**Background**

Builders of truck cranes and work platforms need an enclosed slewing drive: one unit that carries the boom on the chassis, turns it and holds it. They bolt it between two structures and add their own two hydraulic motors. We expect to sell 600 a year.

We are a slewing-drive maker with turning, milling, gear cutting, grinding, painting and assembly. Suppliers offer castings, forgings, rolled rings, weldments, sheet work, plastic and rubber mouldings, heat treatment and standard parts.

**Goals**

- Turn endlessly both ways, at 2 rpm or more.
- Give 18 kNm of output torque for short moves, about ten minutes in the hour.
- Hold 60 kNm at rest, with the motors stopped.
- Carry, each alone and static: 60 kNm of tilting moment, 800 kN axially, 300 kN radially.
- Backlash at the output of 0.15° at most.
- Take fresh grease without dismantling, and new shaft seals without leaving the machine.

**Constraints**

- Size without motors: 540 x 700 mm, and 120 mm high. Mass: 105 kg at most.
- A free passage of 210 mm through the centre, for hoses.
- Boom: 18 M16 bolts on a 390 mm circle.
- Chassis: M16 bolts on a 295 mm circle at 15° pitch; at least 22 of the 24 places must be used.
- The buyer's M16 bolts are class 10.9, tightened to 310 Nm.
- Motors: SAE A two-bolt flange (82.55 mm pilot, two M12 at 106.4 mm) with a 1 inch SAE 6B splined shaft. Each gives up to 350 Nm and 200 rpm. Both are fitted from the same side. Some buyers choose motors with spring brakes, some without.
- Outdoors, -20 to +70 °C, IP65.

---

## What the motors and bolt circles leave open

Two motors of 350 Nm must give 18 kNm. A steep-ratio worm gear returns about 35% of its input, so the ratio must be at least 18,000 / (2 × 350 × 0.35) = 73.5. For 2 rpm from 200 rpm it can be 100 at most.

The boom's M16 threads reach a radius of 195 + 8 = 203 mm, and the teeth must lie outside them. With a pitch radius near 221 mm, module 4 gives about 110 teeth, which is too slow. Module 6 gives about 73, which has no torque to spare. Module 5 gives 88 teeth, and one start makes the ratio 88.

The teeth bear at a mean radius of 214 mm. Holding 60 kNm therefore puts 60,000 / (2 × 0.214) = 140 kN of thrust on each of two worms. This load sizes the worms, their bearings and the caps.

## Turning and holding within 120 mm

| Choice | Taken | Set aside, and why |
|---|---|---|
| Gear | worms beside the ring | Pinion with planetary gearbox: it stands along the slewing axis, over the height limit, and a load can turn it back |
| Number of worms | two, 180° apart | One: 18,000 / (88 × 0.35) = 584 Nm from one motor, and 280 kN on one bearing |
| Worm form | hourglass, six to seven teeth in mesh | Cylindrical: with teeth this short, one or two teeth carry the 140 kN |
| Slewing bearing | one row of balls in four-point contact, teeth on its outer ring | A separate gear bolted to a bearing: another ring and joint in the same height |
| Enclosure | pan and worm tubes in one casting | Weldment: it distorts, and each worm's two bearing seats must stay in line |

The two worms' side forces on the ring cancel and their torques add. The worms are alike, so seen from the motor side they turn in opposite senses.

## Teeth squeezed between bolts and worms

The teeth are stubs: root radius 209.5 mm, tip 217 mm. That leaves 6.5 mm of metal outside the M16 threads. The threads end 8 mm above the plane of the worm axes.

The mean lead angle is 4.75°. The gear locks from a friction of about tan 4.75° × cos 25° = 0.075, say 0.08. At a friction of 0.12 the mesh gives 0.083 / (0.083 + 0.132) = 39%; bearings and seals bring it to about 35%.

The ring can't be bronze, because it is also the balls' outer race. It is 42CrMo4, induction hardened in teeth and raceway. The worm is a nitriding steel: nitriding distorts little, so its flanks need no grinding afterwards.

## Taking 140 kN out of each worm

A steep taper roller bearing sits at each end. Thrust goes from the worm's shoulder through the bearing to the cap's spigot, and through four M12 screws into the housing. Each screw sees 140 / 4 = 35 kN against a preload of 125 Nm / (0.16 × 12 mm) = 65 kN.

The separating force is 140 × tan 25° = 65 kN. With the thrust's offset, one bearing takes about 51 kN radially. Its static safety is 130 / (0.5 × 51 + 0.6 × 140) = 1.19.

The worm's core is 43.7 mm thick at the throat. Bending is 65 kN × (206 − 45) mm / 4 = 2.6 kNm, or 320 N/mm². Direct thrust adds 93, so about 410 N/mm² in all.

A shim pack between end cap and bearing cup sets 0 to 0.05 mm of end play.

## Forty-six balls through one hole

The 20 mm balls run on a 340 mm circle. The worst ball loads are:

- axial: 800 / (46 × sin 45°) = 25 kN
- tilting: 4.37 × 60 / (0.34 × 46 × sin 45°) = 24 kN
- radial: 4.37 × 300 / (46 × 2 × cos 45°) = 20 kN a contact

Balls and spacers enter through a 22 mm radial hole in the inner ring, which a pinned plug then closes. The hole costs one chassis bolt, so 23 remain.

## A plate that comes off the ring

The top plate carries the outer seal's track, 436 mm across. Were it one piece with the gear ring, it would stand in the hob's way: only 17 mm above the teeth, and wider than their roots. So it is separate, centred by a spigot. Three M8 screws hold it for transport, and the boom's 18 bolts in service.

## Keeping grease in and jets out

The outer seal has a sprung lip and a dust lip. Two inner lip seals guard the raceway, one of them against debris from the gear. Each worm end has a shaft seal and an O-ring, and sealant closes the flat joints. Surplus grease lifts the inner lips; the gear case has a relief valve.

## Pieces and processes at 600 a year

| Piece | Material | Process, and what it asks |
|---|---|---|
| Housing | GJS-600 | Sand cast with cores, machined, blasted on the clamped faces, painted: draft, stock on seats, clamped faces masked |
| Motor adapters, end caps | GJS-600 | Sand cast, turned: seal seat and spigot concentric |
| Inner ring | 42CrMo4 | Rolled ring, turned, drilled, hardened, ground: face on the housing blasted |
| Gear ring | 42CrMo4 | The same, and hobbed: free run-out at both ends of the teeth, face under the top plate blasted |
| Top plate | C45 | Rolled ring, turned, drilled, zinc-plated, blasted bare on the clamped faces, painted: fits, seal track and clamped faces masked |
| Worms | 31CrMoV9 | Turned, splined, thread milled on five axes, nitrided, journals ground: a round groove bottom for the cutter |
| Filling plug | 42CrMo4 | Turned, left soft |
| Spacers; covers; nipple caps | PA6; PA6-GF30; TPE | Injection moulded: draft, small undercuts |
| Outer and inner seals | NBR | Compression moulded, the outer one on a spun DC01 case |
| Shims; nameplate; gaskets | DC01; aluminium; foam | Cut from sheet |

Bought: balls, HM801349/HM801310 bearings, 40 x 52 x 7 shaft seals, O-rings, garter spring, pins, screws, M10x1 nipples and relief valve.

## The ring goes in after the worms

1. Slide the worms into their tubes; fit bearings, shims and caps.
2. Nest the two rings; feed in balls and spacers; fit plug, pin and inner seals.
3. Lower this bearing between the worms, letting it turn along its helical teeth. Fit its four screws.
4. Fit the covers and the outer seal, then push the top plate through the seal.
5. Fit valve, nipples, caps and nameplate; grease, and run both ways.

## Check against the brief

| Target | Verdict |
|---|---|
| Endless turning, 2 rpm | Met: no stops; 200 / 88 = 2.27 rpm |
| 18 kNm, short moves | To be tested: needs 18,000 / (2 × 88 × 0.35) = 292 Nm a motor; efficiency is an estimate. Warming is open: at 2 rpm the loss is 18,000 × 0.209 × (1 / 0.35 − 1) = 7 kW, and ten minutes of it can heat the drive's 92 kg by about 95 K, while NBR seals stand about 100 °C. The buyer must say how long full torque and speed run together; starting at +70 °C, about three minutes reach the seals' limit, and for more the drive needs cooling |
| Hold 60 kNm | Missed for motors without brakes on a machine that shakes. With brakes, to be tested: bearings have 1.19 if both worms share the load equally, but the bolted joints need a friction of about 0.15. Paint and zinc can't be trusted for that, so the drive's clamped faces are bare and blasted. The mounting instructions ask for bare faces on boom and chassis too, and for a bead of sealant round the edges of both joints against rust, once the bolts are tight. A slip test with the sealant in place must still show a margin |
| Tilting, axial and radial load | To be tested: 25 kN at most on a ball |
| Backlash 0.15° | Not shown yet: as drawn, 0.3 mm at the pitch circle and 0.05 mm of end play make 0.09°. Whether tolerances of teeth and centre distance, and wear, fit in the other 0.06° has to be worked out |
| Greasing | Met: eight nipples outside and in the bore; a ninth lies under the boom |
| Shaft seals changed in place | Met: they come off with the caps. The boom must be secured first, as a cap also takes its worm's thrust |
| 540 x 700 x 120 mm | Met without the brakes: 489 x 637 x 108 mm, over the nipple caps; open with them |
| 105 kg | Met without the brakes: 92 kg, which leaves 13 kg for both; open with them |
| Passage 210 mm | Met: 235 mm between the bore's nipple caps |
| Boom and chassis bolts | Met: 18, and 23 of 24 |
| Motor interfaces, same side | Met |
| IP65, -20 to +70 °C | To be tested |
| 600 a year | To be tested: at an estimated 7 hours of machining a worm, 1,200 worms take 8,400 hours |

The weak spots, of which I accept only the last:

- **Locking.** Greased steel that shakes can fall below a friction of 0.08. At 0.05 each worm needs 140 kN × 29 mm × (0.083 − 0.055) = 114 Nm to hold. Cranes and platforms must therefore have spring brakes, of 160 Nm each. Motors without brakes suit only loads that don't shake. Since buyers may choose them for a crane all the same, the drive must bring its own spring brake on each worm's tail; its room within 540 mm and within the 51 mm from worm axis to chassis face, its weight and its price have to be worked out. The model below doesn't have these brakes yet, and the drive can't be released until it does.
- **Worm bearings.** Their static safety falls to 1 at about 71 kNm and to 0.84 at 85 kNm. That is the limit for a load at rest, with nothing to spare. At 60 kNm it is reached once one worm takes 59%; the true share must be calculated from play and stiffness, and a larger one calls for bigger bearings.
- **Inner ring.** Only 4.3 mm lies between raceway and chassis threads. With a skin 3.3 mm deep, 1 mm of it stays soft. This is open until the wall's stress is calculated and a hardened trial ring, cut up, shows no cracks or hard threads.
- **Service.** A worm comes out only after the slewing bearing.

design.py (build123d, millimetres) builds the pieces and their assembly, and ends with product, the parts list, where each made piece names the folder of its shop programs. Its other words: bodies: what moves as one, the first standing still; joins: how the copies of a body hold; joints: a tree, each at 0 in the pose drawn; holds_by: the pair that keeps a setting, or hand, or load; flexible: thin and springy; couples: gears, screws, belts and cables; order: each copy with the way it comes from, and how far; show: about six seconds of the product at work; stands: false if it is held, hung or bolted down; mounted: what a wall, door or bench holds; part_of: the larger machine; yearly: how many are made in a year; spec: the ratings, loads, sizes and flows of such a product; lead: screwed in along its way; fills: oil, gas, sand, potting or vacuum in a vessel, not drawn. Part 1 of 2:

FILE: design.py
"""Enclosed dual worm slewing drive, 88 to 1."""
import math

from build123d import *


# Heights along the slewing axis, from the base face
BACK_Z, CORNER_Z, SEAT_Z, LAND_Z, GEAR_Z, REBATE_Z, FLOOR_Z, BALL_Z, WORM_Z = 3, 12, 20, 23, 23, 29, 33, 46, 51
INNER_Z, COLLAR_Z, FLANGE_Z, JOINT_Z, SHELF_Z, RIM_Z, HEIGHT = 63, 71, 80, 83, 91, 103.5, 108

# Worm gear: stub helical teeth, seven of which each hourglass worm wraps
MODULE, TEETH, SHIFT, PRESSURE_ANGLE, HELIX_ANGLE, BACKLASH = 5, 88, -1, 25, 4.75, 0.3
CENTRES, TIP_R, FACE, TIP_CLEARANCE, ROOT_FILLET = 241, 217, 30, 1.5, 1.8  # the teeth are topped, to leave a rim between their roots and the bolts
PITCH = math.pi * MODULE / math.cos(math.radians(HELIX_ANGLE))
PITCH_R = TEETH * PITCH / (2 * math.pi)
ROOT_R, TEETH_Z = PITCH_R + (SHIFT - 1.25) * MODULE, WORM_Z - FACE / 2
TWIST = math.degrees(math.tan(math.radians(HELIX_ANGLE)) / PITCH_R)  # degrees a millimetre of face
HUB_R, FOOT_R = 209, 180  # the gear ring over and under its teeth

# Slewing bearing
BORE_R, INNER_R, GEAR_BORE_R, EDGE = 132.5, 168.5, 171.5, 1
RACE_R, BALL_D, BALLS, ARCH_R, RACE_PLAY = 170, 20, 46, 10.6, 0.02  # four-point contact; the balls' grade sets the play
SPACER_D, SPACER_L, SPACER_HOLE, SPACER_PLAY = 18, 8, 10.5, 0.08
PLUG_D, PLUG_ANGLE, PIN_D, PIN_L = 22, 180, 12, 40  # both flush with the inner ring
PLUG_RELIEF = 0.15  # the balls pass the soft plug without load
PLUG_NECK_D, PLUG_NECK_W, PLUG_HEAD = 18, 3, 2  # a bar in the pin's hole levers the head out, and a claw pulls behind it
PILOT_R, COLLAR_R, FIT = 162, 180, 0.05  # locate the inner ring and the top plate

# Mounting faces: M16 bolts
BOLT_D, BOLT_CLEAR, BOLT_DEPTH, BOLT_DRILLED = 16, 17.5, 24, 30  # the gear ring's holes end above the worms' axes
BASE_PCR, BASE_HOLES, OUTPUT_PCR, OUTPUT_HOLES, OUTPUT_START = 147.5, 24, 195, 18, 10
BASE_ANGLES = [a for a in range(0, 360, 360 // BASE_HOLES) if a != PLUG_ANGLE]

# M8 screws that hold the rings together
RING_SCREW_D, RING_SCREW_CLEAR, RING_SCREW_BORE = 8, 9, 15
INNER_SCREWS, INNER_SCREW_START, INNER_SCREW_SINK, INNER_SCREW_L = 4, 22.5, 21, 35
PLATE_SCREWS, PLATE_SCREW_START, PLATE_SCREW_SINK, PLATE_SCREW_L = 3, 20, 13, 25
PLATE_TAP, PLATE_DRILLED = 16, 20
PLATE_R = 218
PLATE_LEAD_IN = (2.5, 7)  # opens the outer seal's lips

# Housing
RIM_R, SEAL_R, PAN_R, DRAFT = 244.5, 240, 231.5, 1.2
BASE_R, BACK_R, LAND_R, CAVITY_R, PAN_CORNER, FILLET = 165, 195, 167, 220, 10, 4  # a thick floor keeps the rim round under the worms' thrust
WORM_BORE, GREASE_SLOT = 72, (6, 4)  # the slot leads a nipple's grease past the bearing's cup
TUBE_X, TUBE_R, CAP_R, LOBE_R, FLANK_ANGLE = 150, 47.7, 47.5, 63, 22
SHOULDER, SHOULDER_BLEND = [(47, 80), (47, 90), (66, 102)], 10  # the blend and the cone in which each lobed end rises from its tube
CAP_RELIEF, RELIEF_CORNER = 1, 8  # round each cap, under the rim

# Steep-angle worm bearings HM801349/HM801310 (C0 130 kN, Y0 0.6) and shaft seals DIN 3760 A 40 x 52 x 7
JOURNAL_D, CUP_D, BEARING_T, CONE_B, CUP_C, BEARING_CORNER = 40.483, 82.55, 29.37, 28.575, 23.02, 3.3
CONE_BACKING, CUP_BACKING, CAGE_ROOM = 58, 68, 4
ROLLER_D, ROLLERS, CUP_ANGLE, ROLLER_LEAN, APEX_Z, ROLLER_S = 9.8, 18, 20, 17.2, -81, 100
TRACK_D, SHAFT_SEAL_D, SHAFT_SEAL_W, SEAL_STOP_D, SEAL_STOP_T = 40, 52, 7, 49, 1.5

# Motor adapter (SAE A two-bolt flange) and end cap
CAP_T, PILOT_D, PILOT_DEPTH, MOTOR_HOLES, MOTOR_TAP = 27, 82.55, 10, 106.4, 12
CAP_SCREW_GRID, CAP_SCREW_D, CAP_SCREW_L, CAP_SCREW_CLEAR, CAP_SCREW_BORE, CAP_SCREW_SINK = (94, 42), 12, 35, 13, 18.5, 12.5
CAP_TAP, CAP_DRILLED = 23.5, 27
SPIGOT_L, SPIGOT_PLAY, SHIM_T, SHIM_D, RECESS_D = 20, 0.06, 0.91, 82, 58
ORING_BORE, ORING_CORD, GROOVE_D, GROOVE_W, GROOVE_Z = 78, 2.5, 78.6, 3.4, -3.3
CUP_X = TUBE_X - SPIGOT_L
SHOULDER_X, SEAT_DEPTH = CUP_X - BEARING_T, 50

# Worm; its socket takes an SAE 6B 1 inch splined shaft
NOSE_X, SPLINES, SPLINE_MAJOR, SPLINE_MINOR, SPLINE_W, SOCKET_MOUTH = 166, 6, 25.4, 21.6, 6.35, 26.4
SPLINE_L, SOCKET_DEPTH, CHIP_ROOM_D = 38, 48, 26
WORM_D, THREAD_X, THREAD_END_X, THREAD_TURNS = 69, 48, 55, 8
NOSE_D, LEAD_IN, JOURNAL_OVER, JOURNAL_CORNER = 37, 3.5, 0.03, 1.5
TAIL_X, TAIL_D, TAIL_L, TAIL_AF = 180, 25, 12, 21  # hexagon for an encoder or a spanner

# End cover
COVER_R, COVER_WALL = 46, 2.5
GASKET_T, BOSS_D, BOSS_H = 3, 8.5, 2  # the cover's bosses let the foam be squeezed by a third
DOME_R, DOME_TOP_R, DOME_H = 30, 21, 10
COVER_SCREWS, COVER_PCR, COVER_SCREW_D, COVER_SCREW_L, COVER_CLEAR, COVER_TAP, COVER_DRILLED = 4, 38.5, 5, 12, 5.5, 10, 14

# Lip seals, drawn free: this far into their seats and into the faces that their lips run on
SQUEEZE, OUTER_PRELOAD, DUST_PRELOAD, INNER_PRELOAD = 0.4, 1.5, 0.8, 1.2
OUTER_SEAL_WALL, OUTER_SEAL_FACE_R, INNER_LIP_R = 4, 225, 165
GARTER_R, GARTER_Z, GARTER_D = PLATE_R + 2.8, SHELF_Z + 3, 2  # the spring behind the outer seal's lip
WEB_Z, CASE_R = RIM_Z - EDGE - OUTER_SEAL_WALL, SEAL_R - OUTER_SEAL_WALL
CASE_T, CASE_H, CASE_BORE_R, CASE_BEND = 1.21, 6.5, 227, 1.5  # the outer seal's steel case
INNER_SEAL_DEPTH, INNER_SEAL_W, INNER_SEAL_Z = 4.5, 3, 66  # groove in the gear ring

# Grease nipples, DIN 71412 A M10x1, and their caps
NIPPLE_D, NIPPLE_THREAD, NIPPLE_AF, NIPPLE_HEX, NIPPLE_BEAD = 10, 5.5, 11, 3, 6.5
NIPPLE_TAP, NIPPLE_DRILLED, GREASE_WAY, SPOT_D, SPOT_DEPTH = 7.5, 13, 4, 14, 0.6
TUBE_NIPPLES = [(-120, LOBE_R), (0, TUBE_R), (120, LOBE_R)]  # along the tube, and from its axis
BORE_NIPPLE_ANGLES, PLATE_NIPPLE_ANGLE, POCKET_D, POCKET_DEPTH = (52.5, 232.5), 280, 22, 12
HOOD_D, HOOD_BORE, HOOD_LIP, HOOD_Z, HOOD_TOP, HOOD_RIM_D, HOOD_RIM_T = 9, 6.6, 6.1, 5, 15, 13, 1.5
EYE_D, EYE_BORE, STRAP_W, STRAP_T, STRAP_X, TAB_X = 14, 5.6, 2.5, 1, 7, 9

# Nameplate
LABEL_SIZE, LABEL_T, LABEL_CORNER, LABEL_X, LABEL_DOWN, LABEL_PINS, LABEL_HOLE = (40, 26), 0.76, 4, -125, 21, 32, 2.3
DRIVE_PIN_D, DRIVE_PIN_L, DRIVE_PIN_HEAD = 2, 5, (3.5, 1.2)

UP, DOWN = (Align.CENTER, Align.CENTER, Align.MIN), (Align.CENTER, Align.CENTER, Align.MAX)
CORE_DRILL = {5: 4.2, 8: 6.8, 10: 8.5, 12: 10.2, 16: 14}


def tan(degrees):
    return math.tan(math.radians(degrees))


def polar(r, angle):
    return r * math.cos(math.radians(angle)), r * math.sin(math.radians(angle))


def radial(r, angle, z):
    """A place on a bore of the rings; its z points to the slewing axis."""
    return Plane((*polar(r, angle), z), x_dir=polar(1, angle - 90), z_dir=polar(-1, angle)).location


# Places in the housing. A tube's z is the worm's axis, toward the motor, and its x points away from the ring.
SIDES = (-1, 1)
TUBES = [Plane((0, side * CENTRES, WORM_Z), x_dir=(0, side, 0), z_dir=(1, 0, 0)).location for side in SIDES]
MOTOR_ENDS = [tube * Pos(Z=TUBE_X) for tube in TUBES]
FAR_ENDS = [tube * Rot(X=180) * Pos(Z=TUBE_X) for tube in TUBES]
TUBE_NIPPLE_SEATS = [Plane((x, side * (CENTRES + r - SPOT_DEPTH), WORM_Z), x_dir=(1, 0, 0), z_dir=(0, side, 0)).location for side in SIDES for x, r in TUBE_NIPPLES]
BORE_NIPPLE_SEATS = [radial(BORE_R - 0.2, angle, BALL_Z) * Rot(Z=angle - BORE_NIPPLE_ANGLES[0]) for angle in BORE_NIPPLE_ANGLES]
VALVE_SEAT = radial(PAN_R - SPOT_DEPTH, 180, WORM_Z) * Rot(X=180)  # old grease leaves the gear case here
PLATE_NIPPLE_SEAT = Pos(*polar(OUTPUT_PCR, PLATE_NIPPLE_ANGLE), HEIGHT - POCKET_DEPTH)
LABEL = Pos(LABEL_X, -CENTRES, WORM_Z) * Rot(X=FLANK_ANGLE) * Pos(0, -LABEL_DOWN, CAP_R)
LABEL_PIN_SEATS = [LABEL * Pos(X=side * LABEL_PINS / 2) for side in SIDES]


def turned(*sections):
    """The ring or shaft that each section of (r, z) corners sweeps about z."""
    with BuildPart() as ring:
        with BuildSketch(Plane.XZ):
            for section in sections:
                with BuildLine():
                    Polyline(section, close=True)
                make_face()
        revolve(axis=Axis.Z)
    return ring.part


def drilled(*steps):
    """A stepped hole down from z = 0; each step is a diameter and a depth."""
    with BuildPart() as hole:
        for d, depth in steps:
            Cylinder(d / 2, depth, align=DOWN)
    return hole.part


def nipple_hole(way):
    return drilled((NIPPLE_D, NIPPLE_TAP), (NIPPLE_D - 1, NIPPLE_DRILLED), (GREASE_WAY, way))


def cap_outline(waist=CAP_R):
    """The lobed outline of the tubes' ends and their caps, long along x."""
    y = waist / math.cos(math.radians(FLANK_ANGLE))
    x = y / tan(FLANK_ANGLE)
    with BuildSketch() as outline:
        Polygon((x, 0), (0, y), (-x, 0), (0, -y), align=None)
        fillet(outline.vertices().filter_by_position(Axis.X, -1, 1), waist)
        Circle(LOBE_R, mode=Mode.INTERSECT)
    return outline.sketch


ARCH_OFFSET = (ARCH_R - BALL_D / 2 - RACE_PLAY) * math.sqrt(0.5)


def raceway(radius=ARCH_R):
    """The room that the balls run in: four arcs, which touch a ball at 45 degrees."""
    tip = math.sqrt(radius**2 - ARCH_OFFSET**2) - ARCH_OFFSET
    with BuildPart() as race:
        with BuildSketch(Plane.XZ):
            with BuildLine():
                corners = [Vector(RACE_R, BALL_Z) + polar(tip, angle) for angle in (0, 90, 180, 270, 360)]
                for start, end in zip(corners, corners[1:]):
                    RadiusArc(start, end, -radius)
            make_face()
        revolve(axis=Axis.Z)
    return race.part


def housing_body(top=RIM_Z, base=0):
    """The outside of the casting: the pan with its rim, and both tubes."""
    with BuildPart() as lobe:
        with BuildSketch():
            add(cap_outline())
        extrude(amount=TUBE_X)
        with BuildSketch(Plane.XZ) as shoulder:
            Polygon((0, SHOULDER[0][1]), *SHOULDER, (SHOULDER[-1][0], TUBE_X), (0, TUBE_X), align=None)
            fillet(shoulder.vertices().sort_by_distance(SHOULDER[1])[0], SHOULDER_BLEND)
        revolve(axis=Axis.Z, mode=Mode.INTERSECT)
        flanks = lobe.faces().filter_by_position(Axis.Z, SHOULDER[-1][1], TUBE_X)
        fillet(flanks.edges().filter_by_position(Axis.Z, 0, SHOULDER[-1][1]), FILLET)
    with BuildPart() as tube:
        with BuildSketch():
            add(cap_outline(TUBE_R))
            split(bisect_by=Plane.YZ, keep=Keep.BOTTOM)
        extrude(amount=TUBE_X, both=True)
        Cylinder(TUBE_R, 2 * TUBE_X, rotation=(0, 0, 180))
        add([lobe.part, lobe.part.mirror(Plane.XY)])
    with BuildPart() as body:
        with BuildSketch(Plane.XZ) as section:
            Polygon((0, base), (BASE_R - (BACK_Z - base) * tan(30), base), (BASE_R, BACK_Z), (BACK_R, BACK_Z), (PAN_R - (WORM_Z - CORNER_Z) * tan(DRAFT), CORNER_Z), (PAN_R, WORM_Z),
                    (PAN_R, FLANGE_Z), (RIM_R, FLANGE_Z), (RIM_R - (top - FLANGE_Z) * tan(DRAFT), top), (0, top), align=None)
            fillet(section.vertices().sort_by_distance((PAN_R, CORNER_Z))[0], PAN_CORNER)
            fillet(section.vertices().sort_by_distance((BASE_R, BACK_Z))[0], FILLET)
            fillet(section.vertices().sort_by_distance((PAN_R, FLANGE_Z))[0], FILLET - 1)
        revolve(axis=Axis.Z)
        lower_tube = TUBES[0] * tube.part
        add([lower_tube, lower_tube.mirror(Plane.XZ)])
        fillet(body.edges().filter_by_position(Axis.Z, FLANGE_Z + FILLET, top).filter_by(lambda e: e.geom_type in (GeomType.ELLIPSE, GeomType.BSPLINE) and abs(e.center().Y) < RIM_R), FILLET)
    return body.part


def gear_cavity(stock=0):
    """The pan's room with the central opening; stock is left in the opening and on the land round the seat."""
    bore, land, top, ramp = BORE_R - stock, LAND_Z + stock, RIM_Z + stock, FOOT_R + 2
    with BuildPart() as cavity:
        with BuildSketch(Plane.XZ) as section:
            Polygon((0, -stock), (bore - stock / 4, -stock), (bore, land), (LAND_R - stock, land), (LAND_R + LAND_Z - SEAT_Z, SEAT_Z), (ramp, SEAT_Z),
                    (ramp + FLOOR_Z - SEAT_Z, FLOOR_Z), (CAVITY_R, FLOOR_Z), (CAVITY_R + (top - FLOOR_Z) * tan(1.5), top), (0, top), align=None)
            fillet(section.vertices().filter_by(lambda v: v.X >= ramp and v.Y <= FLOOR_Z), FILLET)
        revolve(axis=Axis.Z)
    return cavity.part


SEAL_SEAT = [(CAVITY_R, SHELF_Z), (SEAL_R, SHELF_Z), (SEAL_R, RIM_Z - EDGE), (SEAL_R + EDGE, RIM_Z), (CAVITY_R, RIM_Z)]
RIM_EDGE = [(RIM_R - 1.5 * EDGE, RIM_Z), (RIM_R + EDGE, RIM_Z - 2.5 * EDGE), (RIM_R + EDGE, RIM_Z)]
RING_SEAT = [(0, SEAT_Z), (PILOT_R + FIT, SEAT_Z), (PILOT_R + FIT, LAND_Z - EDGE / 2), (PILOT_R + EDGE / 2, LAND_Z), (0, LAND_Z)]
RELIEF = [(x, side * ((TUBE_R + CAP_RELIEF) / math.cos(math.radians(FLANK_ANGLE)) + x * tan(FLANK_ANGLE))) for x, side in ((-LOBE_R - 0.5, -1), (0, -1), (0, 1), (-LOBE_R - 0.5, 1))]


def grease_slot():
    """From a tube's outer nipple to the inner end of the bearing's seat."""
    width, depth = GREASE_SLOT
    with BuildPart() as slots:
        with BuildSketch(Plane.YZ):
            with GridLocations(0, SHOULDER_X + TUBE_NIPPLES[-1][0] + width / 2, 1, 2):
                SlotOverall(TUBE_NIPPLES[-1][0] - SHOULDER_X + width / 2, width, rotation=90)
        extrude(amount=CUP_D / 2 + depth)
    return slots.part


def make_housing():
    with BuildPart() as housing:
        add(housing_body())
        add(gear_cavity(), mode=Mode.SUBTRACT)
        add(turned(SEAL_SEAT, RIM_EDGE, RING_SEAT), mode=Mode.SUBTRACT)
        with Locations(*TUBES):
            Cylinder(WORM_BORE / 2, 2 * TUBE_X, mode=Mode.SUBTRACT)
            add(grease_slot(), mode=Mode.SUBTRACT)
        with Locations(*MOTOR_ENDS, *FAR_ENDS):
            Hole(CUP_D / 2, SEAT_DEPTH)
            Cone(CUP_D / 2, CUP_D / 2 + EDGE, EDGE, align=DOWN, mode=Mode.SUBTRACT)  # lead-in for the O-ring
        with BuildSketch(*MOTOR_ENDS, *FAR_ENDS):
            relief = Polygon(*RELIEF, align=None)
            fillet(relief.vertices().group_by(Axis.X)[0], RELIEF_CORNER)
        extrude(amount=CAP_T, mode=Mode.SUBTRACT)
        with Locations(*MOTOR_ENDS, *FAR_ENDS), GridLocations(*CAP_SCREW_GRID, 2, 2):
            Hole(CAP_SCREW_D / 2, CAP_TAP)
        with Locations(*MOTOR_ENDS, *FAR_ENDS), GridLocations(*CAP_SCREW_GRID, 2, 2):
            add(drilled((CORE_DRILL[CAP_SCREW_D], CAP_DRILLED)), mode=Mode.SUBTRACT)
        with Locations(*[(*polar(BASE_PCR, angle), SEAT_Z) for angle in BASE_ANGLES]):
            Hole(BOLT_CLEAR / 2, SEAT_Z)
        with Locations((0, 0, SEAT_Z)), PolarLocations(BASE_PCR, INNER_SCREWS, INNER_SCREW_START):
            Hole(RING_SCREW_D / 2, SEAT_Z)
        with Locations(*TUBE_NIPPLE_SEATS, VALVE_SEAT):
            Cylinder(SPOT_D / 2, 2 * SPOT_DEPTH, align=UP, mode=Mode.SUBTRACT)
            add(drilled((NIPPLE_D, NIPPLE_TAP), (NIPPLE_D - 1, LOBE_R - CUP_D / 2)), mode=Mode.SUBTRACT)
        with Locations(*LABEL_PIN_SEATS):
            Hole(DRIVE_PIN_D / 2, DRIVE_PIN_L + 1)
    return housing.part


INNER_BORE = [(BORE_R + EDGE, SEAT_Z), (BORE_R, SEAT_Z + EDGE), (BORE_R, INNER_Z - EDGE), (BORE_R + EDGE, INNER_Z)]
INNER_OUTSIDE = [(PILOT_R - EDGE / 2, SEAT_Z), (PILOT_R, SEAT_Z + EDGE / 2), (PILOT_R, REBATE_Z), (INNER_R - EDGE, REBATE_Z), (INNER_R, REBATE_Z + EDGE), (INNER_R, INNER_Z - EDGE), (INNER_R - EDGE, INNER_Z)]
INNER_SECTION = INNER_OUTSIDE + INNER_BORE[::-1]
PLUG_PLACE = radial(BORE_R - 1, PLUG_ANGLE, BALL_Z)


def make_inner_ring():
    width = INNER_Z - SEAT_Z
    with BuildPart() as ring:
        add(turned(INNER_SECTION))
        add(raceway(), mode=Mode.SUBTRACT)
        with Locations(*[(*polar(BASE_PCR, angle), INNER_Z) for angle in BASE_ANGLES]):
            Hole(BOLT_D / 2, width)
        with Locations((0, 0, INNER_Z)), PolarLocations(BASE_PCR, INNER_SCREWS, INNER_SCREW_START):
            CounterBoreHole(RING_SCREW_CLEAR / 2, RING_SCREW_BORE / 2, INNER_SCREW_SINK, width)
        with Locations(PLUG_PLACE):
            Hole(PLUG_D / 2, RACE_R - BORE_R + 1)
        with Locations((*polar(BASE_PCR, PLUG_ANGLE), INNER_Z)):
            Hole(PIN_D / 2, width)
        with Locations(*BORE_NIPPLE_SEATS):
            add(nipple_hole(RACE_R - BORE_R), mode=Mode.SUBTRACT)
    return ring.part


def make_filling_plug():
    """Its origin is the inner ring's, whose bore and raceway its ends carry on. It lies in the raceway's soft spot."""
    with BuildPart() as plug:
        with Locations(PLUG_PLACE):
            Cylinder((PLUG_D - FIT) / 2, RACE_R - BORE_R + 1, align=DOWN)
            add(turned([(r / 2, -1 - PLUG_HEAD - z) for r, z in ((PLUG_NECK_D, 0), (PLUG_D, 0), (PLUG_D, PLUG_NECK_W), (PLUG_NECK_D, PLUG_NECK_W))]), mode=Mode.SUBTRACT)
        add(turned(INNER_SECTION), mode=Mode.INTERSECT)
        add(raceway(ARCH_R + PLUG_RELIEF), mode=Mode.SUBTRACT)
        with Locations((*polar(BASE_PCR, PLUG_ANGLE), BALL_Z)):
            Cylinder(PIN_D / 2, PLUG_D, mode=Mode.SUBTRACT)
    return plug.part


def tooth_flank(r, backlash=BACKLASH):
    """Half the angle that an involute tooth takes at radius r."""
    pressure = math.atan(tan(PRESSURE_ANGLE) / math.cos(math.radians(HELIX_ANGLE)))
    roll = math.acos(PITCH_R * math.cos(pressure) / r)
    thickness = PITCH / 2 + 2 * SHIFT * MODULE * math.tan(pressure) - backlash
    return math.degrees(thickness / (2 * PITCH_R) + math.tan(pressure) - pressure - math.tan(roll) + roll)


FLANK_RADII = (ROOT_R, (ROOT_R + TIP_R) / 2, TIP_R)
GEAR_INSIDE = [(GEAR_BORE_R + EDGE / 2, GEAR_Z), (GEAR_BORE_R, GEAR_Z + EDGE / 2), (GEAR_BORE_R, COLLAR_Z - EDGE), (GEAR_BORE_R + EDGE, COLLAR_Z),
               (COLLAR_R, COLLAR_Z), (COLLAR_R, JOINT_Z - EDGE), (COLLAR_R + EDGE, JOINT_Z)]
GEAR_FOOT = [(FOOT_R, GEAR_Z), (FOOT_R + TEETH_Z - GEAR_Z, TEETH_Z)]
GEAR_HUB = [(HUB_R, TEETH_Z + FACE), (HUB_R, JOINT_Z - EDGE), (HUB_R - EDGE, JOINT_Z)]
INNER_SEAL_GROOVES = [[(GEAR_BORE_R + r, middle + z * INNER_SEAL_W / 2) for r, z in ((-1, -1), (INNER_SEAL_DEPTH, -1), (INNER_SEAL_DEPTH, 1), (-1, 1))]
                      for middle in (INNER_SEAL_Z, 2 * BALL_Z - INNER_SEAL_Z)]


def make_gear_ring():
    pitch = 360 / TEETH
    with BuildSketch(Plane.XY.offset(TEETH_Z)) as teeth:
        with BuildLine():
            for k in range(TEETH):
                rising = ThreePointArc([polar(r, k * pitch - tooth_flank(r)) for r in FLANK_RADII])
                falling = ThreePointArc([polar(r, k * pitch + tooth_flank(r)) for r in FLANK_RADII[::-1]])
                RadiusArc(rising @ 1, falling @ 0, -TIP_R)
                RadiusArc(falling @ 1, polar(ROOT_R, (k + 1) * pitch - tooth_flank(ROOT_R)), -ROOT_R)
        make_face()
        fillet(teeth.vertices().sort_by_distance((0, 0, TEETH_Z))[:2 * TEETH], ROOT_FILLET)
    with BuildPart() as ring:
        add(Solid.extrude_linear_with_rotation(teeth.sketch.face(), (0, 0, TEETH_Z), (0, 0, FACE), TWIST * FACE))
        add(turned([(0, GEAR_Z), *GEAR_FOOT, (0, TEETH_Z)], [(0, TEETH_Z + FACE), *GEAR_HUB, (0, JOINT_Z)]))
        add(turned([(0, GEAR_Z), *GEAR_INSIDE, (0, JOINT_Z)], *INNER_SEAL_GROOVES) + raceway(), mode=Mode.SUBTRACT)
        with Locations((0, 0, JOINT_Z)):
            with PolarLocations(OUTPUT_PCR, OUTPUT_HOLES, OUTPUT_START):
                add(drilled((BOLT_D, BOLT_DEPTH), (CORE_DRILL[BOLT_D], BOLT_DRILLED)), mode=Mode.SUBTRACT)
            with PolarLocations(OUTPUT_PCR, PLATE_SCREWS, PLATE_SCREW_START):
                add(drilled((RING_SCREW_D, PLATE_TAP), (CORE_DRILL[RING_SCREW_D], PLATE_DRILLED)), mode=Mode.SUBTRACT)
            with Locations(polar(OUTPUT_PCR, PLATE_NIPPLE_ANGLE)):
                Hole(GREASE_WAY / 2 + 1, JOINT_Z - BALL_Z + GREASE_WAY)
        with Locations(radial(RACE_R, PLATE_NIPPLE_ANGLE, BALL_Z)):
            Hole(GREASE_WAY / 2, OUTPUT_PCR - RACE_R)
    return ring.part


SPIGOT_R, SPIGOT_Z = COLLAR_R - FIT, COLLAR_Z + EDGE / 2
PLATE_INSIDE = [(GEAR_BORE_R, SPIGOT_Z), (GEAR_BORE_R, HEIGHT - EDGE), (GEAR_BORE_R + EDGE, HEIGHT)]
PLATE_OUTSIDE = [(SPIGOT_R - EDGE, SPIGOT_Z), (SPIGOT_R, SPIGOT_Z + EDGE), (SPIGOT_R, JOINT_Z), (PLATE_R - PLATE_LEAD_IN[0], JOINT_Z),
                 (PLATE_R, JOINT_Z + PLATE_LEAD_IN[1]), (PLATE_R, HEIGHT - EDGE / 2), (PLATE_R - EDGE / 2, HEIGHT)]


def make_top_plate():
    thickness = HEIGHT - JOINT_Z
    with BuildPart() as plate:
        add(turned(PLATE_INSIDE + PLATE_OUTSIDE[::-1]))
        with Locations((0, 0, HEIGHT)):
            with PolarLocations(OUTPUT_PCR, OUTPUT_HOLES, OUTPUT_START):
                Hole(BOLT_CLEAR / 2, thickness)
            with PolarLocations(OUTPUT_PCR, PLATE_SCREWS, PLATE_SCREW_START):
                CounterBoreHole(RING_SCREW_CLEAR / 2, RING_SCREW_BORE / 2, PLATE_SCREW_SINK, thickness)
        with Locations(PLATE_NIPPLE_SEAT):
            Cylinder(POCKET_D / 2, POCKET_DEPTH, align=UP, mode=Mode.SUBTRACT)
            add(nipple_hole(thickness), mode=Mode.SUBTRACT)
    return plate.part


def spline_outline():
    with BuildSketch() as outline:
        with PolarLocations(0, SPLINES // 2, angular_range=180):
            Rectangle(SPLINE_MAJOR, SPLINE_W)
        Circle(SPLINE_MAJOR / 2, mode=Mode.INTERSECT)
        Circle(SPLINE_MINOR / 2)
    return outline.sketch


def groove_outline():
    """The worm's groove: a tooth of the ring without backlash and with a round tip, as it lies from the ring's axis."""
    with BuildLine(Plane.XZ) as outline:
        low, high = (ThreePointArc([polar(-r, side * tooth_flank(r, 0)) for r in FLANK_RADII]) for side in SIDES)
        TangentArc(low @ 1, high @ 1, tangent=low % 1)
        Line(low @ 0, high @ 0)
    return Wire(outline.line.edges())


def with_ring(angle):
    """The ring's axis as the worm sees it after turning so far: the ring moves on by a tooth a turn."""
    return Rot(Z=angle) * Pos(X=CENTRES) * Rot(Y=angle / TEETH)


THROAT_R = ROOT_R + TIP_CLEARANCE
THROAT_X = math.sqrt(THROAT_R**2 - (CENTRES - WORM_D / 2)**2)


def worm_shaft(end, stock=0):
    """From an end of the seal's track to the throat; stock is left on the track and on the bearing's seat."""
    track, seat = TRACK_D / 2 + stock, (JOURNAL_D + JOURNAL_OVER) / 2 + stock
    return [(NOSE_D / 2, end), (track, end - LEAD_IN), (track, CUP_X + EDGE), (seat, CUP_X), (seat, SHOULDER_X + JOURNAL_CORNER), (JOURNAL_D / 2 + JOURNAL_CORNER, SHOULDER_X),
            (CONE_BACKING / 2, SHOULDER_X), (CONE_BACKING / 2, THREAD_END_X), (WORM_D / 2, THREAD_X), (WORM_D / 2, THROAT_X)]


def make_worm():
    groove, land, floor, spline_end = groove_outline(), TAIL_X - TAIL_L, NOSE_X - SOCKET_DEPTH, NOSE_X - SPLINE_L
    socket = [(0, floor), (CHIP_ROOM_D / 2, floor), (CHIP_ROOM_D / 2, spline_end), (SPLINE_MINOR / 2, spline_end),
              (SPLINE_MINOR / 2, NOSE_X - (SOCKET_MOUTH - SPLINE_MINOR) / 2), (SOCKET_MOUTH / 2, NOSE_X)]
    with BuildPart() as worm:
        with BuildSketch(Plane.XZ.rotated((0, 0, 45))):
            with BuildLine():
                ends = Polyline(*[(r, -z) for r, z in worm_shaft(land)[::-1]], (TAIL_D / 2, -land), (TAIL_D / 2, -TAIL_X), (0, -TAIL_X), *socket, *worm_shaft(NOSE_X))
                ThreePointArc(ends @ 0, (CENTRES - THROAT_R, 0), ends @ 1)
            make_face()
        revolve(axis=Axis.Z)
        for turn in range(-THREAD_TURNS // 2, THREAD_TURNS // 2):
            add(Solid.make_loft([with_ring(360 * turn + angle) * groove for angle in range(0, 361, 20)]), mode=Mode.SUBTRACT)
        with BuildSketch(Plane.XY.offset(NOSE_X)):
            add(spline_outline())
        extrude(amount=-SPLINE_L, mode=Mode.SUBTRACT)
        with BuildSketch(Plane.XY.offset(-TAIL_X)):
            Circle(TAIL_D)
            RegularPolygon(TAIL_AF / 2, 6, major_radius=False, mode=Mode.SUBTRACT)
        extrude(amount=TAIL_L, mode=Mode.SUBTRACT)
    return worm.part


def cap_bore(spigot_l):
    """From the spigot's end: room for the bearing's cage, a cone that leads the seal in, its seat, and the shoulder that stops it."""
    stop = CAP_T - PILOT_DEPTH - SEAL_STOP_T
    return [(CUP_BACKING / 2, -spigot_l), (CUP_BACKING / 2, CAGE_ROOM - spigot_l), (SHAFT_SEAL_D / 2 + 2, CAGE_ROOM - spigot_l),
            (SHAFT_SEAL_D / 2, stop - SHAFT_SEAL_W - 2), (SHAFT_SEAL_D / 2, stop), (SEAL_STOP_D / 2, stop), (SEAL_STOP_D / 2, CAP_T - PILOT_DEPTH)]


def cap_body(spigot_l, recess_d):
    """What adapter and end cap share: flange, spigot with its O-ring groove, seal bore, recess and screw holes."""
    spigot, floor = (CUP_D - SPIGOT_PLAY) / 2, CAP_T - PILOT_DEPTH
    with BuildPart() as cap:
        with BuildSketch():
            add(cap_outline())
        extrude(amount=CAP_T, taper=1)
        add(turned([(0, 0), (spigot, 0), *[(r, GROOVE_Z + side * GROOVE_W / 2) for r, side in ((spigot, 1), (GROOVE_D / 2, 1), (GROOVE_D / 2, -1), (spigot, -1))],
                    (spigot, 0.5 - spigot_l), (spigot - 0.5, -spigot_l), (0, -spigot_l)]))
        add(turned([(0, -spigot_l), *cap_bore(spigot_l), (recess_d / 2, floor), (recess_d / 2, CAP_T - 0.5), (recess_d / 2 + 0.5, CAP_T), (0, CAP_T)]), mode=Mode.SUBTRACT)
        with Locations((0, 0, CAP_T)), GridLocations(*CAP_SCREW_GRID, 2, 2):
            CounterBoreHole(CAP_SCREW_CLEAR / 2, CAP_SCREW_BORE / 2, CAP_SCREW_SINK, CAP_T)
    return cap.part


def make_motor_adapter():
    with BuildPart() as adapter:
        add(cap_body(SPIGOT_L, PILOT_D + FIT))
        with Locations((0, 0, CAP_T)), PolarLocations(MOTOR_HOLES / 2, 2):
            Hole(MOTOR_TAP / 2, CAP_T)
    return adapter.part


def make_end_cap():
    with BuildPart() as cap:
        add(cap_body(SPIGOT_L - SHIM_T, RECESS_D))
        with Locations((0, 0, CAP_T)), PolarLocations(COVER_PCR, COVER_SCREWS):
            add(drilled((COVER_SCREW_D, COVER_TAP), (CORE_DRILL[COVER_SCREW_D], COVER_DRILLED)), mode=Mode.SUBTRACT)
    return cap.part


def make_end_cover():
    inset = COVER_WALL * tan(20)
    with BuildPart() as cover:
        with BuildSketch(Plane.XZ) as section:
            Polygon((0, DOME_H - COVER_WALL), (DOME_TOP_R - inset, DOME_H - COVER_WALL), (DOME_R - inset, 0), (COVER_R, 0),
                    (COVER_R - COVER_WALL * tan(3), COVER_WALL), (DOME_R, COVER_WALL), (DOME_TOP_R, DOME_H), (0, DOME_H), align=None)
            fillet(section.vertices().filter_by_position(Axis.X, 1, DOME_R), COVER_WALL)
        revolve(axis=Axis.Z)
        with PolarLocations(COVER_PCR, COVER_SCREWS):
            Cone(BOSS_D / 2 - BOSS_H * tan(DRAFT), BOSS_D / 2, BOSS_H, align=DOWN)
            Hole(COVER_CLEAR / 2)
    return cover.part


def make_cover_gasket():
    with BuildPart() as gasket:
        with BuildSketch():
            Circle(COVER_R)
            Circle(DOME_R, mode=Mode.SUBTRACT)
            with PolarLocations(COVER_PCR, COVER_SCREWS):
                Circle(BOSS_D / 2, mode=Mode.SUBTRACT)
        extrude(amount=GASKET_T)
    return gasket.part


def outer_seal_section():
    """A channel that is open to the grease and tight in the rim; on the top plate run a dust lip, which water shuts, and a sprung lip."""
    rim, face, dust, lip = SEAL_R + SQUEEZE, RIM_Z - EDGE, PLATE_R - DUST_PRELOAD, PLATE_R - OUTER_PRELOAD
    return [(rim, SHELF_Z), (rim, face - EDGE), (rim - EDGE, face), (OUTER_SEAL_FACE_R, face), (PLATE_R + 3, face - 2),
            (dust + 0.6, face - 0.5), (dust, face - 0.5), (dust, face - 1.5), (PLATE_R + 1.8, WEB_Z), (PLATE_R + 1, GARTER_Z + 2.5),
            (lip, GARTER_Z - 0.3), (lip, GARTER_Z - 0.7), (PLATE_R + 0.5, SHELF_Z + 0.5), (GARTER_R + 0.4, SHELF_Z + 0.5), (GARTER_R + 0.4, GARTER_Z + 2),
            (PLATE_R + 4, WEB_Z - 0.8), (OUTER_SEAL_FACE_R, WEB_Z), (CASE_R, WEB_Z), (CASE_R, SHELF_Z)]


CASE_PLACE = Pos(Z=WEB_Z) * Rot(X=180)


def make_seal_case():
    """An angle ring that keeps the outer seal tight in the rim against grease pressure and the lip's drag."""
    outside = CASE_R + CASE_T
    with BuildPart() as case:
        with BuildSketch(Plane.XZ) as section:
            Polygon((CASE_BORE_R, -CASE_T), (outside, -CASE_T), (outside, CASE_H), (CASE_R, CASE_H), (CASE_R, 0), (CASE_BORE_R, 0), align=None)
            fillet(section.vertices().sort_by_distance((CASE_R, 0))[0], CASE_BEND)
            fillet(section.vertices().sort_by_distance((outside, -CASE_T))[0], CASE_BEND + CASE_T)
        revolve(axis=Axis.Z)
    return case.part


def make_outer_seal():
    with BuildPart() as seal:
        add(turned(outer_seal_section()))
        add([CASE_PLACE * make_seal_case(), make_garter_spring()], mode=Mode.SUBTRACT)
    return seal.part


def inner_seal_section():
    """A foot in the gear ring's groove, with a lip on the inner ring: water, or the gear case's grease, shuts it, and the raceway's surplus lifts it."""
    foot, lip = GEAR_BORE_R + INNER_SEAL_DEPTH + SQUEEZE, INNER_Z - INNER_PRELOAD
    low, high = INNER_SEAL_Z - INNER_SEAL_W / 2 - SQUEEZE / 2, INNER_SEAL_Z + INNER_SEAL_W / 2 + SQUEEZE / 2
    return [(foot, low), (foot, high), (GEAR_BORE_R - 1, high), (INNER_LIP_R, lip + 1.5), (INNER_LIP_R, lip), (INNER_LIP_R + 1, lip), (GEAR_BORE_R - 2, low + 0.7), (GEAR_BORE_R - 0.5, low)]


def make_inner_seal():
    return turned(inner_seal_section())


BALL_STEP = 360 / BALLS


def make_spacer():
    with BuildPart() as spacer:
        Cone(SPACER_D / 2, SPACER_D / 2 - SPACER_L / 2 * tan(DRAFT), SPACER_L / 2, align=UP)
        Cylinder(SPACER_HOLE / 2, SPACER_L, mode=Mode.SUBTRACT)
        with Locations((0, 0, RACE_R * math.sin(math.radians(BALL_STEP / 2)))):
            Sphere(BALL_D / 2 + SPACER_PLAY, rotation=(90, 0, 0), mode=Mode.SUBTRACT)
        mirror(about=Plane.XY)
    return spacer.part


def make_nipple_cap():
    rim_z, loop = HOOD_TOP - HOOD_RIM_T, HOOD_TOP - NIPPLE_HEX
    with BuildPart() as cap:
        with BuildSketch(Plane.XZ):
            with Locations((0, NIPPLE_HEX + loop / 2)):
                SlotCenterToCenter(2 * STRAP_X, loop)
                SlotCenterToCenter(2 * STRAP_X, loop - 2 * STRAP_T, mode=Mode.SUBTRACT)
            split(bisect_by=Plane.YZ)
            with Locations((0, NIPPLE_HEX)):
                Rectangle(TAB_X, STRAP_T, align=(Align.MAX, Align.MIN))
        extrude(amount=STRAP_W / 2, both=True)
        for d, low, high in ((EYE_D, NIPPLE_HEX, NIPPLE_HEX + STRAP_T), (HOOD_D, HOOD_Z, rim_z), (HOOD_RIM_D, rim_z, HOOD_TOP)):
            with Locations((0, 0, low)):
                Cylinder(d / 2, high - low, align=UP)
        add(turned([(0, 0), (EYE_BORE / 2, 0), (EYE_BORE / 2, NIPPLE_HEX + STRAP_T), (HOOD_BORE / 2, HOOD_Z), (HOOD_LIP / 2, HOOD_Z + 0.5), (HOOD_LIP / 2, HOOD_Z + 1.1),
                    (HOOD_BORE / 2, HOOD_Z + 1.7), (HOOD_BORE / 2 - 0.1, rim_z), (0, rim_z)]), mode=Mode.SUBTRACT)
    return cap.part


def make_nameplate():
    with BuildPart() as plate:
        with BuildSketch():
            RectangleRounded(*LABEL_SIZE, LABEL_CORNER)
            with GridLocations(LABEL_PINS, 0, 2, 1):
                Circle(LABEL_HOLE / 2, mode=Mode.SUBTRACT)
        extrude(amount=LABEL_T)
    return plate.part


def make_shim():
    return turned([(CUP_BACKING / 2, 0), (SHIM_D / 2, 0), (SHIM_D / 2, SHIM_T), (CUP_BACKING / 2, SHIM_T)])


# Bought parts

def make_bearing_cup():
    slope = tan(CUP_ANGLE)
    with BuildPart() as ring:
        Cylinder(CUP_D / 2, CUP_C, align=UP)
        fillet(ring.edges().filter_by(GeomType.CIRCLE).sort_by(Axis.Z)[0], BEARING_CORNER)
        Cone(0.04 - APEX_Z * slope, 0.04 + (CUP_C - APEX_Z) * slope, CUP_C, align=UP, mode=Mode.SUBTRACT)
    return ring.part


def make_bearing_cone():
    taper, slope, length = tan(CUP_ANGLE - ROLLER_LEAN), tan(2 * ROLLER_LEAN - CUP_ANGLE), 0.75 * CONE_B
    low, high = BEARING_T - 0.9 * CONE_B, BEARING_T - 0.15 * CONE_B  # the raceway lies between two ribs
    r_low, r_high = (low - APEX_Z) * slope + 0.05, (high - APEX_Z) * slope + 0.05
    cage, flare, sheet = (JOURNAL_D + CUP_D) / 4 + 0.2 * ROLLER_D, 0.41 * CONE_B * tan(ROLLER_LEAN), 0.12 * ROLLER_D
    with BuildPart() as ring:
        with Locations((0, 0, (low + high) / 2)):
            Cone(cage - flare, cage + flare, 0.82 * CONE_B)
            Cone(cage - flare - sheet, cage + flare - sheet, 0.82 * CONE_B, mode=Mode.SUBTRACT)
        with Locations(*[Rot(Z=360 * k / ROLLERS) * Pos(Z=APEX_Z) * Rot(Y=ROLLER_LEAN) * Pos(Z=ROLLER_S) for k in range(ROLLERS)]):
            Cone((ROLLER_S - length / 2) * taper, (ROLLER_S + length / 2) * taper, length)
        add(turned([(JOURNAL_D / 2, BEARING_T - CONE_B), (r_low + sheet, BEARING_T - CONE_B), (r_low + sheet, low), (r_low, low), (r_high, high),
                    (r_high + 0.3 * ROLLER_D, high), (r_high + 0.3 * ROLLER_D, BEARING_T), (JOURNAL_D / 2, BEARING_T)]))
        fillet(ring.edges().filter_by(GeomType.CIRCLE).group_by(Axis.Z)[-1].sort_by(SortBy.RADIUS)[0], BEARING_CORNER)
    return ring.part


def make_shaft_seal():
    r, room, w = TRACK_D / 2, (SHAFT_SEAL_D - TRACK_D) / 2, SHAFT_SEAL_W
    case = [(0.93, 0), (1, 0.1), (1, 0.9), (0.93, 1), (0.76, 1), (0.72, 0.95), (0.72, 0.28)]
    lips = [(0.3, 0.28), (0.25, 0.42), (0.3, 0.56), (0.41, 0.66), (0.36, 0.88), (0.3, 0.95), (0.23, 0.95), (0, 0.72), (0.12, 0.28), (0.12, 0.08), (0.2, 0)]
    return turned([(r + a * room, b * w) for a, b in case] + [(r + a * w, b * w) for a, b in lips])


def make_grease_nipple():
    head = [(3, 0), (2.45, 1.4), (2.45, 2.8), (NIPPLE_BEAD / 2, 3.8), (NIPPLE_BEAD / 2, 4.9), (1.6, 7.5), (1, 7.5), (1, 7), (0, 7), (0, 0)]
    with BuildPart() as nipple:
        Cylinder(NIPPLE_D / 2, NIPPLE_THREAD, align=DOWN)
        chamfer(nipple.edges().group_by(Axis.Z)[0], 0.6)
        with BuildSketch():
            RegularPolygon(NIPPLE_AF / 2, 6, major_radius=False, rotation=30)
        extrude(amount=NIPPLE_HEX)
        add(turned([(r, NIPPLE_HEX + z) for r, z in head]))
        with Locations((0, 0, NIPPLE_HEX)):
            Cylinder(1.25, NIPPLE_HEX + NIPPLE_THREAD, align=DOWN, mode=Mode.SUBTRACT)
    return nipple.part


def make_relief_valve():
    with BuildPart() as valve:
        Cylinder(NIPPLE_D / 2, NIPPLE_THREAD, align=DOWN)
        with BuildSketch():
            RegularPolygon(NIPPLE_AF / 2, 6, major_radius=False)
        extrude(amount=2 * NIPPLE_HEX)
        Cylinder(NIPPLE_BEAD / 2, 2.5 * NIPPLE_HEX, align=UP)
    return valve.part


def make_screw(d, length):
    """M8 and M12 socket cap screws, and the M5 button head screw."""
    head, key = {5: ([(4.75, 0), (4.75, 0.4), (4.3, 1.1), (1.9, 2.75)], 3), 8: ([(6.5, 0), (6.5, 7.2), (5.8, 8)], 6), 12: ([(9, 0), (9, 10.8), (7.9, 12)], 10)}[d]
    height = head[-1][1]
    with BuildPart() as screw:
        add(turned([(0, -length), (d / 2 - 0.6, -length), (d / 2, 0.6 - length), (d / 2, 0), *head, (0, height)]))
        with BuildSketch(Plane.XY.offset(height)):
            RegularPolygon(key / 2, 6, major_radius=False)
        extrude(amount=-0.55 * height, mode=Mode.SUBTRACT)
    return screw.part


def make_plug_pin():
    return turned([(0, 0), (PIN_D / 2 - 0.7, 0), (PIN_D / 2, 2.5), (PIN_D / 2, PIN_L - 0.5), (PIN_D / 2 - 0.5, PIN_L), (0, PIN_L)])


def make_drive_pin():
    d, height = DRIVE_PIN_HEAD
    with BuildPart() as pin:
        with BuildSketch(Plane.XZ):
            with BuildLine():
                TangentArc((0, height), (d / 2, 0), tangent=(1, 0))
                Polyline((d / 2, 0), (DRIVE_PIN_D / 2, 0), (DRIVE_PIN_D / 2, -DRIVE_PIN_L), (0, -DRIVE_PIN_L), (0, height))
            make_face()
        revolve(axis=Axis.Z)
    return pin.part


def make_garter_spring():
    return Pos(Z=GARTER_Z) * Solid.make_torus(GARTER_R, GARTER_D / 2)


def make_o_ring():
    return Torus((ORING_BORE + ORING_CORD) / 2, ORING_CORD / 2)


def make_ball():
    return Sphere(BALL_D / 2)

AXIS_Z = CENTRES + LOBE_R - SPOT_DEPTH + HOOD_TOP
DRIVE = Location((0, WORM_Z, AXIS_Z), (90, 0, 0))
ENDS = MOTOR_ENDS + FAR_ENDS
WORM_PHASES = [180 + side * TEETH * (TWIST * FACE / 2 - 90 * side) for side in SIDES]  # a tooth in each worm's groove
BALL_ANGLES = [(k + 1 - BALLS // 2) * BALL_STEP for k in range(BALLS)]  # from the plug
SPACER_ANGLES = [angle - BALL_STEP / 2 for angle in BALL_ANGLES]
CAPPED_SEATS = TUBE_NIPPLE_SEATS + BORE_NIPPLE_SEATS

if __name__ == "__main__":
    worm, cup, cone, shaft_seal, o_ring, shim = make_worm(), make_bearing_cup(), make_bearing_cone(), make_shaft_seal(), make_o_ring(), make_shim()
    adapter, end_cap, cover, gasket = make_motor_adapter(), make_end_cap(), make_end_cover(), make_cover_gasket()
    ball, spacer, nipple, nipple_cap, drive_pin = make_ball(), make_spacer(), make_grease_nipple(), make_nipple_cap(), make_drive_pin()
    inner_screw, plate_screw = make_screw(RING_SCREW_D, INNER_SCREW_L), make_screw(RING_SCREW_D, PLATE_SCREW_L)
    cap_screw, cover_screw, inner_seal = make_screw(CAP_SCREW_D, CAP_SCREW_L), make_screw(COVER_SCREW_D, COVER_SCREW_L), make_inner_seal()
    assembly = Compound(children=[
        DRIVE * make_housing(),  # Housing-1
        DRIVE * make_inner_ring(),  # Inner ring-1
        DRIVE * make_gear_ring(),  # Gear ring-1
        DRIVE * make_top_plate(),  # Top plate-1
        DRIVE * make_filling_plug(),  # Filling plug-1
        DRIVE * Pos(*polar(BASE_PCR, PLUG_ANGLE), INNER_Z - PIN_L) * make_plug_pin(),  # Plug pin-1
        DRIVE * make_outer_seal(),  # Outer seal-1
        DRIVE * CASE_PLACE * make_seal_case(),  # Seal case-1
        DRIVE * make_garter_spring(),  # Garter spring-1
        DRIVE * inner_seal,  # Inner seal-1
        DRIVE * Pos(Z=2 * BALL_Z) * Rot(X=180) * inner_seal,  # Inner seal-2
        *[DRIVE * Pos(*polar(RACE_R, PLUG_ANGLE + a), BALL_Z) * ball for a in BALL_ANGLES],  # Ball
        *[DRIVE * radial(RACE_R * math.cos(math.radians(BALL_STEP / 2)), PLUG_ANGLE + a, BALL_Z) * Rot(Y=90) * spacer for a in SPACER_ANGLES],  # Spacer
        *[DRIVE * Pos(Z=INNER_Z - INNER_SCREW_SINK) * p * inner_screw for p in PolarLocations(BASE_PCR, INNER_SCREWS, INNER_SCREW_START)],  # Inner ring screw
        *[DRIVE * Pos(Z=HEIGHT - PLATE_SCREW_SINK) * p * plate_screw for p in PolarLocations(OUTPUT_PCR, PLATE_SCREWS, PLATE_SCREW_START)],  # Top plate screw
        *[DRIVE * tube * Rot(Z=phase) * worm for tube, phase in zip(TUBES, WORM_PHASES)],  # Worm
        *[DRIVE * end * Pos(Z=-SPIGOT_L) * Rot(X=180) * cup for end in ENDS],  # Bearing cup
        *[DRIVE * end * Pos(Z=-SPIGOT_L) * Rot(X=180) * cone for end in ENDS],  # Bearing cone
        *[DRIVE * end * Pos(Z=CAP_T - PILOT_DEPTH - SEAL_STOP_T) * Rot(X=180) * shaft_seal for end in ENDS],  # Shaft seal
        *[DRIVE * end * Pos(Z=GROOVE_Z) * o_ring for end in ENDS],  # Spigot O-ring
        *[DRIVE * end * adapter for end in MOTOR_ENDS],  # Motor adapter
        *[DRIVE * end * end_cap for end in FAR_ENDS],  # End cap
        *[DRIVE * end * Pos(Z=-SPIGOT_L) * shim for end in FAR_ENDS],  # Shim
        *[DRIVE * end * Pos(Z=CAP_T - CAP_SCREW_SINK) * p * cap_screw for end in ENDS for p in GridLocations(*CAP_SCREW_GRID, 2, 2)],  # Cap screw
        *[DRIVE * end * Pos(Z=CAP_T) * gasket for end in FAR_ENDS],  # Cover gasket
        *[DRIVE * end * Pos(Z=CAP_T + BOSS_H) * cover for end in FAR_ENDS],  # End cover
        *[DRIVE * end * Pos(Z=CAP_T + BOSS_H + COVER_WALL) * p * cover_screw for end in FAR_ENDS for p in PolarLocations(COVER_PCR, COVER_SCREWS)],  # Cover screw
        *[DRIVE * seat * nipple for seat in CAPPED_SEATS + [PLATE_NIPPLE_SEAT]],  # Grease nipple
        *[DRIVE * seat * nipple_cap for seat in CAPPED_SEATS],  # Nipple cap
        DRIVE * VALVE_SEAT * make_relief_valve(),  # Relief valve-1
        DRIVE * LABEL * make_nameplate(),  # Nameplate-1
        *[DRIVE * seat * Pos(Z=LABEL_T) * drive_pin for seat in LABEL_PIN_SEATS],  # Drive pin
    ])


def copies(name, *numbers):
    return [f"{name}-{n}" for n in numbers]


def put(names, way, travel):
    return {"put": names, "from": way, "travel": travel}


def outward(seat):
    return list((DRIVE * seat).z_axis.direction)


def made(folder, material, finish):
    return {"folder": folder, "material": material, "finish": finish}


FRONT, RIGHT, LEFT, CENTRE = [0, -1, 0], [1, 0, 0], [-1, 0, 0], [0, 0, AXIS_Z]
BACK, PAINT, IRON, BEARING = [0, 1, 0], "#d4d5d7 paint", "ductile iron GJS-600", "taper roller bearing HM801349/HM801310, 40.483 x 82.55 x 29.37"
CAPS = copies("Motor adapter", 1, 2) + copies("End cap", 1, 2)

# Balls and spacers go in through the filling hole, the farthest first. For the last ball the others are pushed together.
train = sorted([(angle, f"{name}-{n}") for name, angles in (("Ball", BALL_ANGLES), ("Spacer", SPACER_ANGLES)) for n, angle in enumerate(angles, 1)], key=lambda item: -abs(item[0]))
filling = [{**put([name], RIGHT, 60), "turn": {"at": CENTRE, "axis": FRONT, "angle": -angle}} for angle, name in train[:-1]]
shifts = {name: polar(SPACER_PLAY * (180 - abs(angle)) * 2 / BALL_STEP, PLUG_ANGLE + angle + math.copysign(90, angle)) for angle, name in train[1:-1]}
filling.append({**put([train[-1][1]], RIGHT, 60), "aside": {name: [x, 0, z] for name, (x, z) in shifts.items()}})

product = {
    "name": "Dual worm slewing drive",
    "yearly": 600,
    "part_of": "crane or work platform",
    "stands": False,
    "mounted": ["Housing-1"],  # the buyer's 23 bolts go through it into the inner ring, and 18 more through the top plate into the gear ring
    "pieces": {
        "Housing": made("housing", IRON, PAINT),
        "Inner ring": made("inner_ring", "alloy steel 42CrMo4", "steel"),
        "Gear ring": made("gear_ring", "alloy steel 42CrMo4", "steel"),
        "Top plate": made("top_plate", "steel C45", PAINT),
        "Filling plug": made("filling_plug", "alloy steel 42CrMo4", "steel"),
        "Worm": made("worm", "nitriding steel 31CrMoV9", "steel"),  # the shop grinds no threads: the flanks are finish-milled, nitrided and polished
        "Motor adapter": made("motor_adapter", IRON, PAINT),
        "End cap": made("end_cap", IRON, PAINT),
        "End cover": made("end_cover", "PA6-GF30", "black plastic"),
        "Cover gasket": made("cover_gasket", "foam", "black rubber"),
        "Outer seal": made("outer_seal", "rubber NBR", "black rubber"),
        "Seal case": made("seal_case", "steel DC01", "steel"),
        "Inner seal": made("inner_seal", "rubber NBR", "black rubber"),
        "Spacer": made("spacer", "PA6", "white plastic"),
        "Nipple cap": made("nipple_cap", "TPE", "#ecdc3c plastic"),
        "Nameplate": made("nameplate", "aluminium 5052-H32", "aluminium"),
        "Shim": made("shim", "steel DC01", "steel"),  # a pack of this outline, picked for 0 to 0.05 of end play; drawn as one leaf
        "Ball": {"bought": f"BALL {BALL_D}"},
        "Plug pin": {"bought": "grooved pin 12 x 40, steel, ISO 8740", "material": "steel", "finish": "steel", "grams": 35.5},  # both grooved pins are drawn without their ridges
        "Bearing cup": {"bought": BEARING, "material": "bearing steel 100Cr6", "finish": "ground steel", "grams": 250},
        "Bearing cone": {"bought": BEARING, "material": "bearing steel 100Cr6 ring and rollers, pressed steel cage", "finish": "ground steel", "grams": 470},
        "Shaft seal": {"bought": "rotary shaft seal 40 x 52 x 7, type A, nbr", "material": "rubber", "finish": "black rubber", "grams": 13},
        "Spigot O-ring": {"bought": f"ORING {ORING_BORE}x{ORING_CORD}"},
        "Garter spring": {"bought": f"garter spring {GARTER_D} x {2 * GARTER_R - GARTER_D:.0f}, stainless", "material": "stainless spring steel 301", "finish": "steel", "grams": 14, "flexible": True},
        "Inner ring screw": {"bought": f"ISO4762 M{RING_SCREW_D}x{INNER_SCREW_L}", "finish": "zinc steel"},
        "Top plate screw": {"bought": f"ISO4762 M{RING_SCREW_D}x{PLATE_SCREW_L}", "finish": "zinc steel"},
        "Cap screw": {"bought": f"ISO4762 M{CAP_SCREW_D}x{CAP_SCREW_L} 12.9", "finish": "zinc steel"},  # zinc flake, tightened to 125 Nm
        "Cover screw": {"bought": f"ISO7380 M{COVER_SCREW_D}x{COVER_SCREW_L}", "finish": "zinc steel"},
        "Grease nipple": {"bought": "grease nipple M10x1, DIN 71412 A, straight", "material": "brass", "finish": "brass", "grams": 6.5,
                          "threads": [{"male": True, "d": NIPPLE_D, "pitch": 1, "from": [0, 0, -NIPPLE_THREAD], "to": [0, 0, 0]}]},
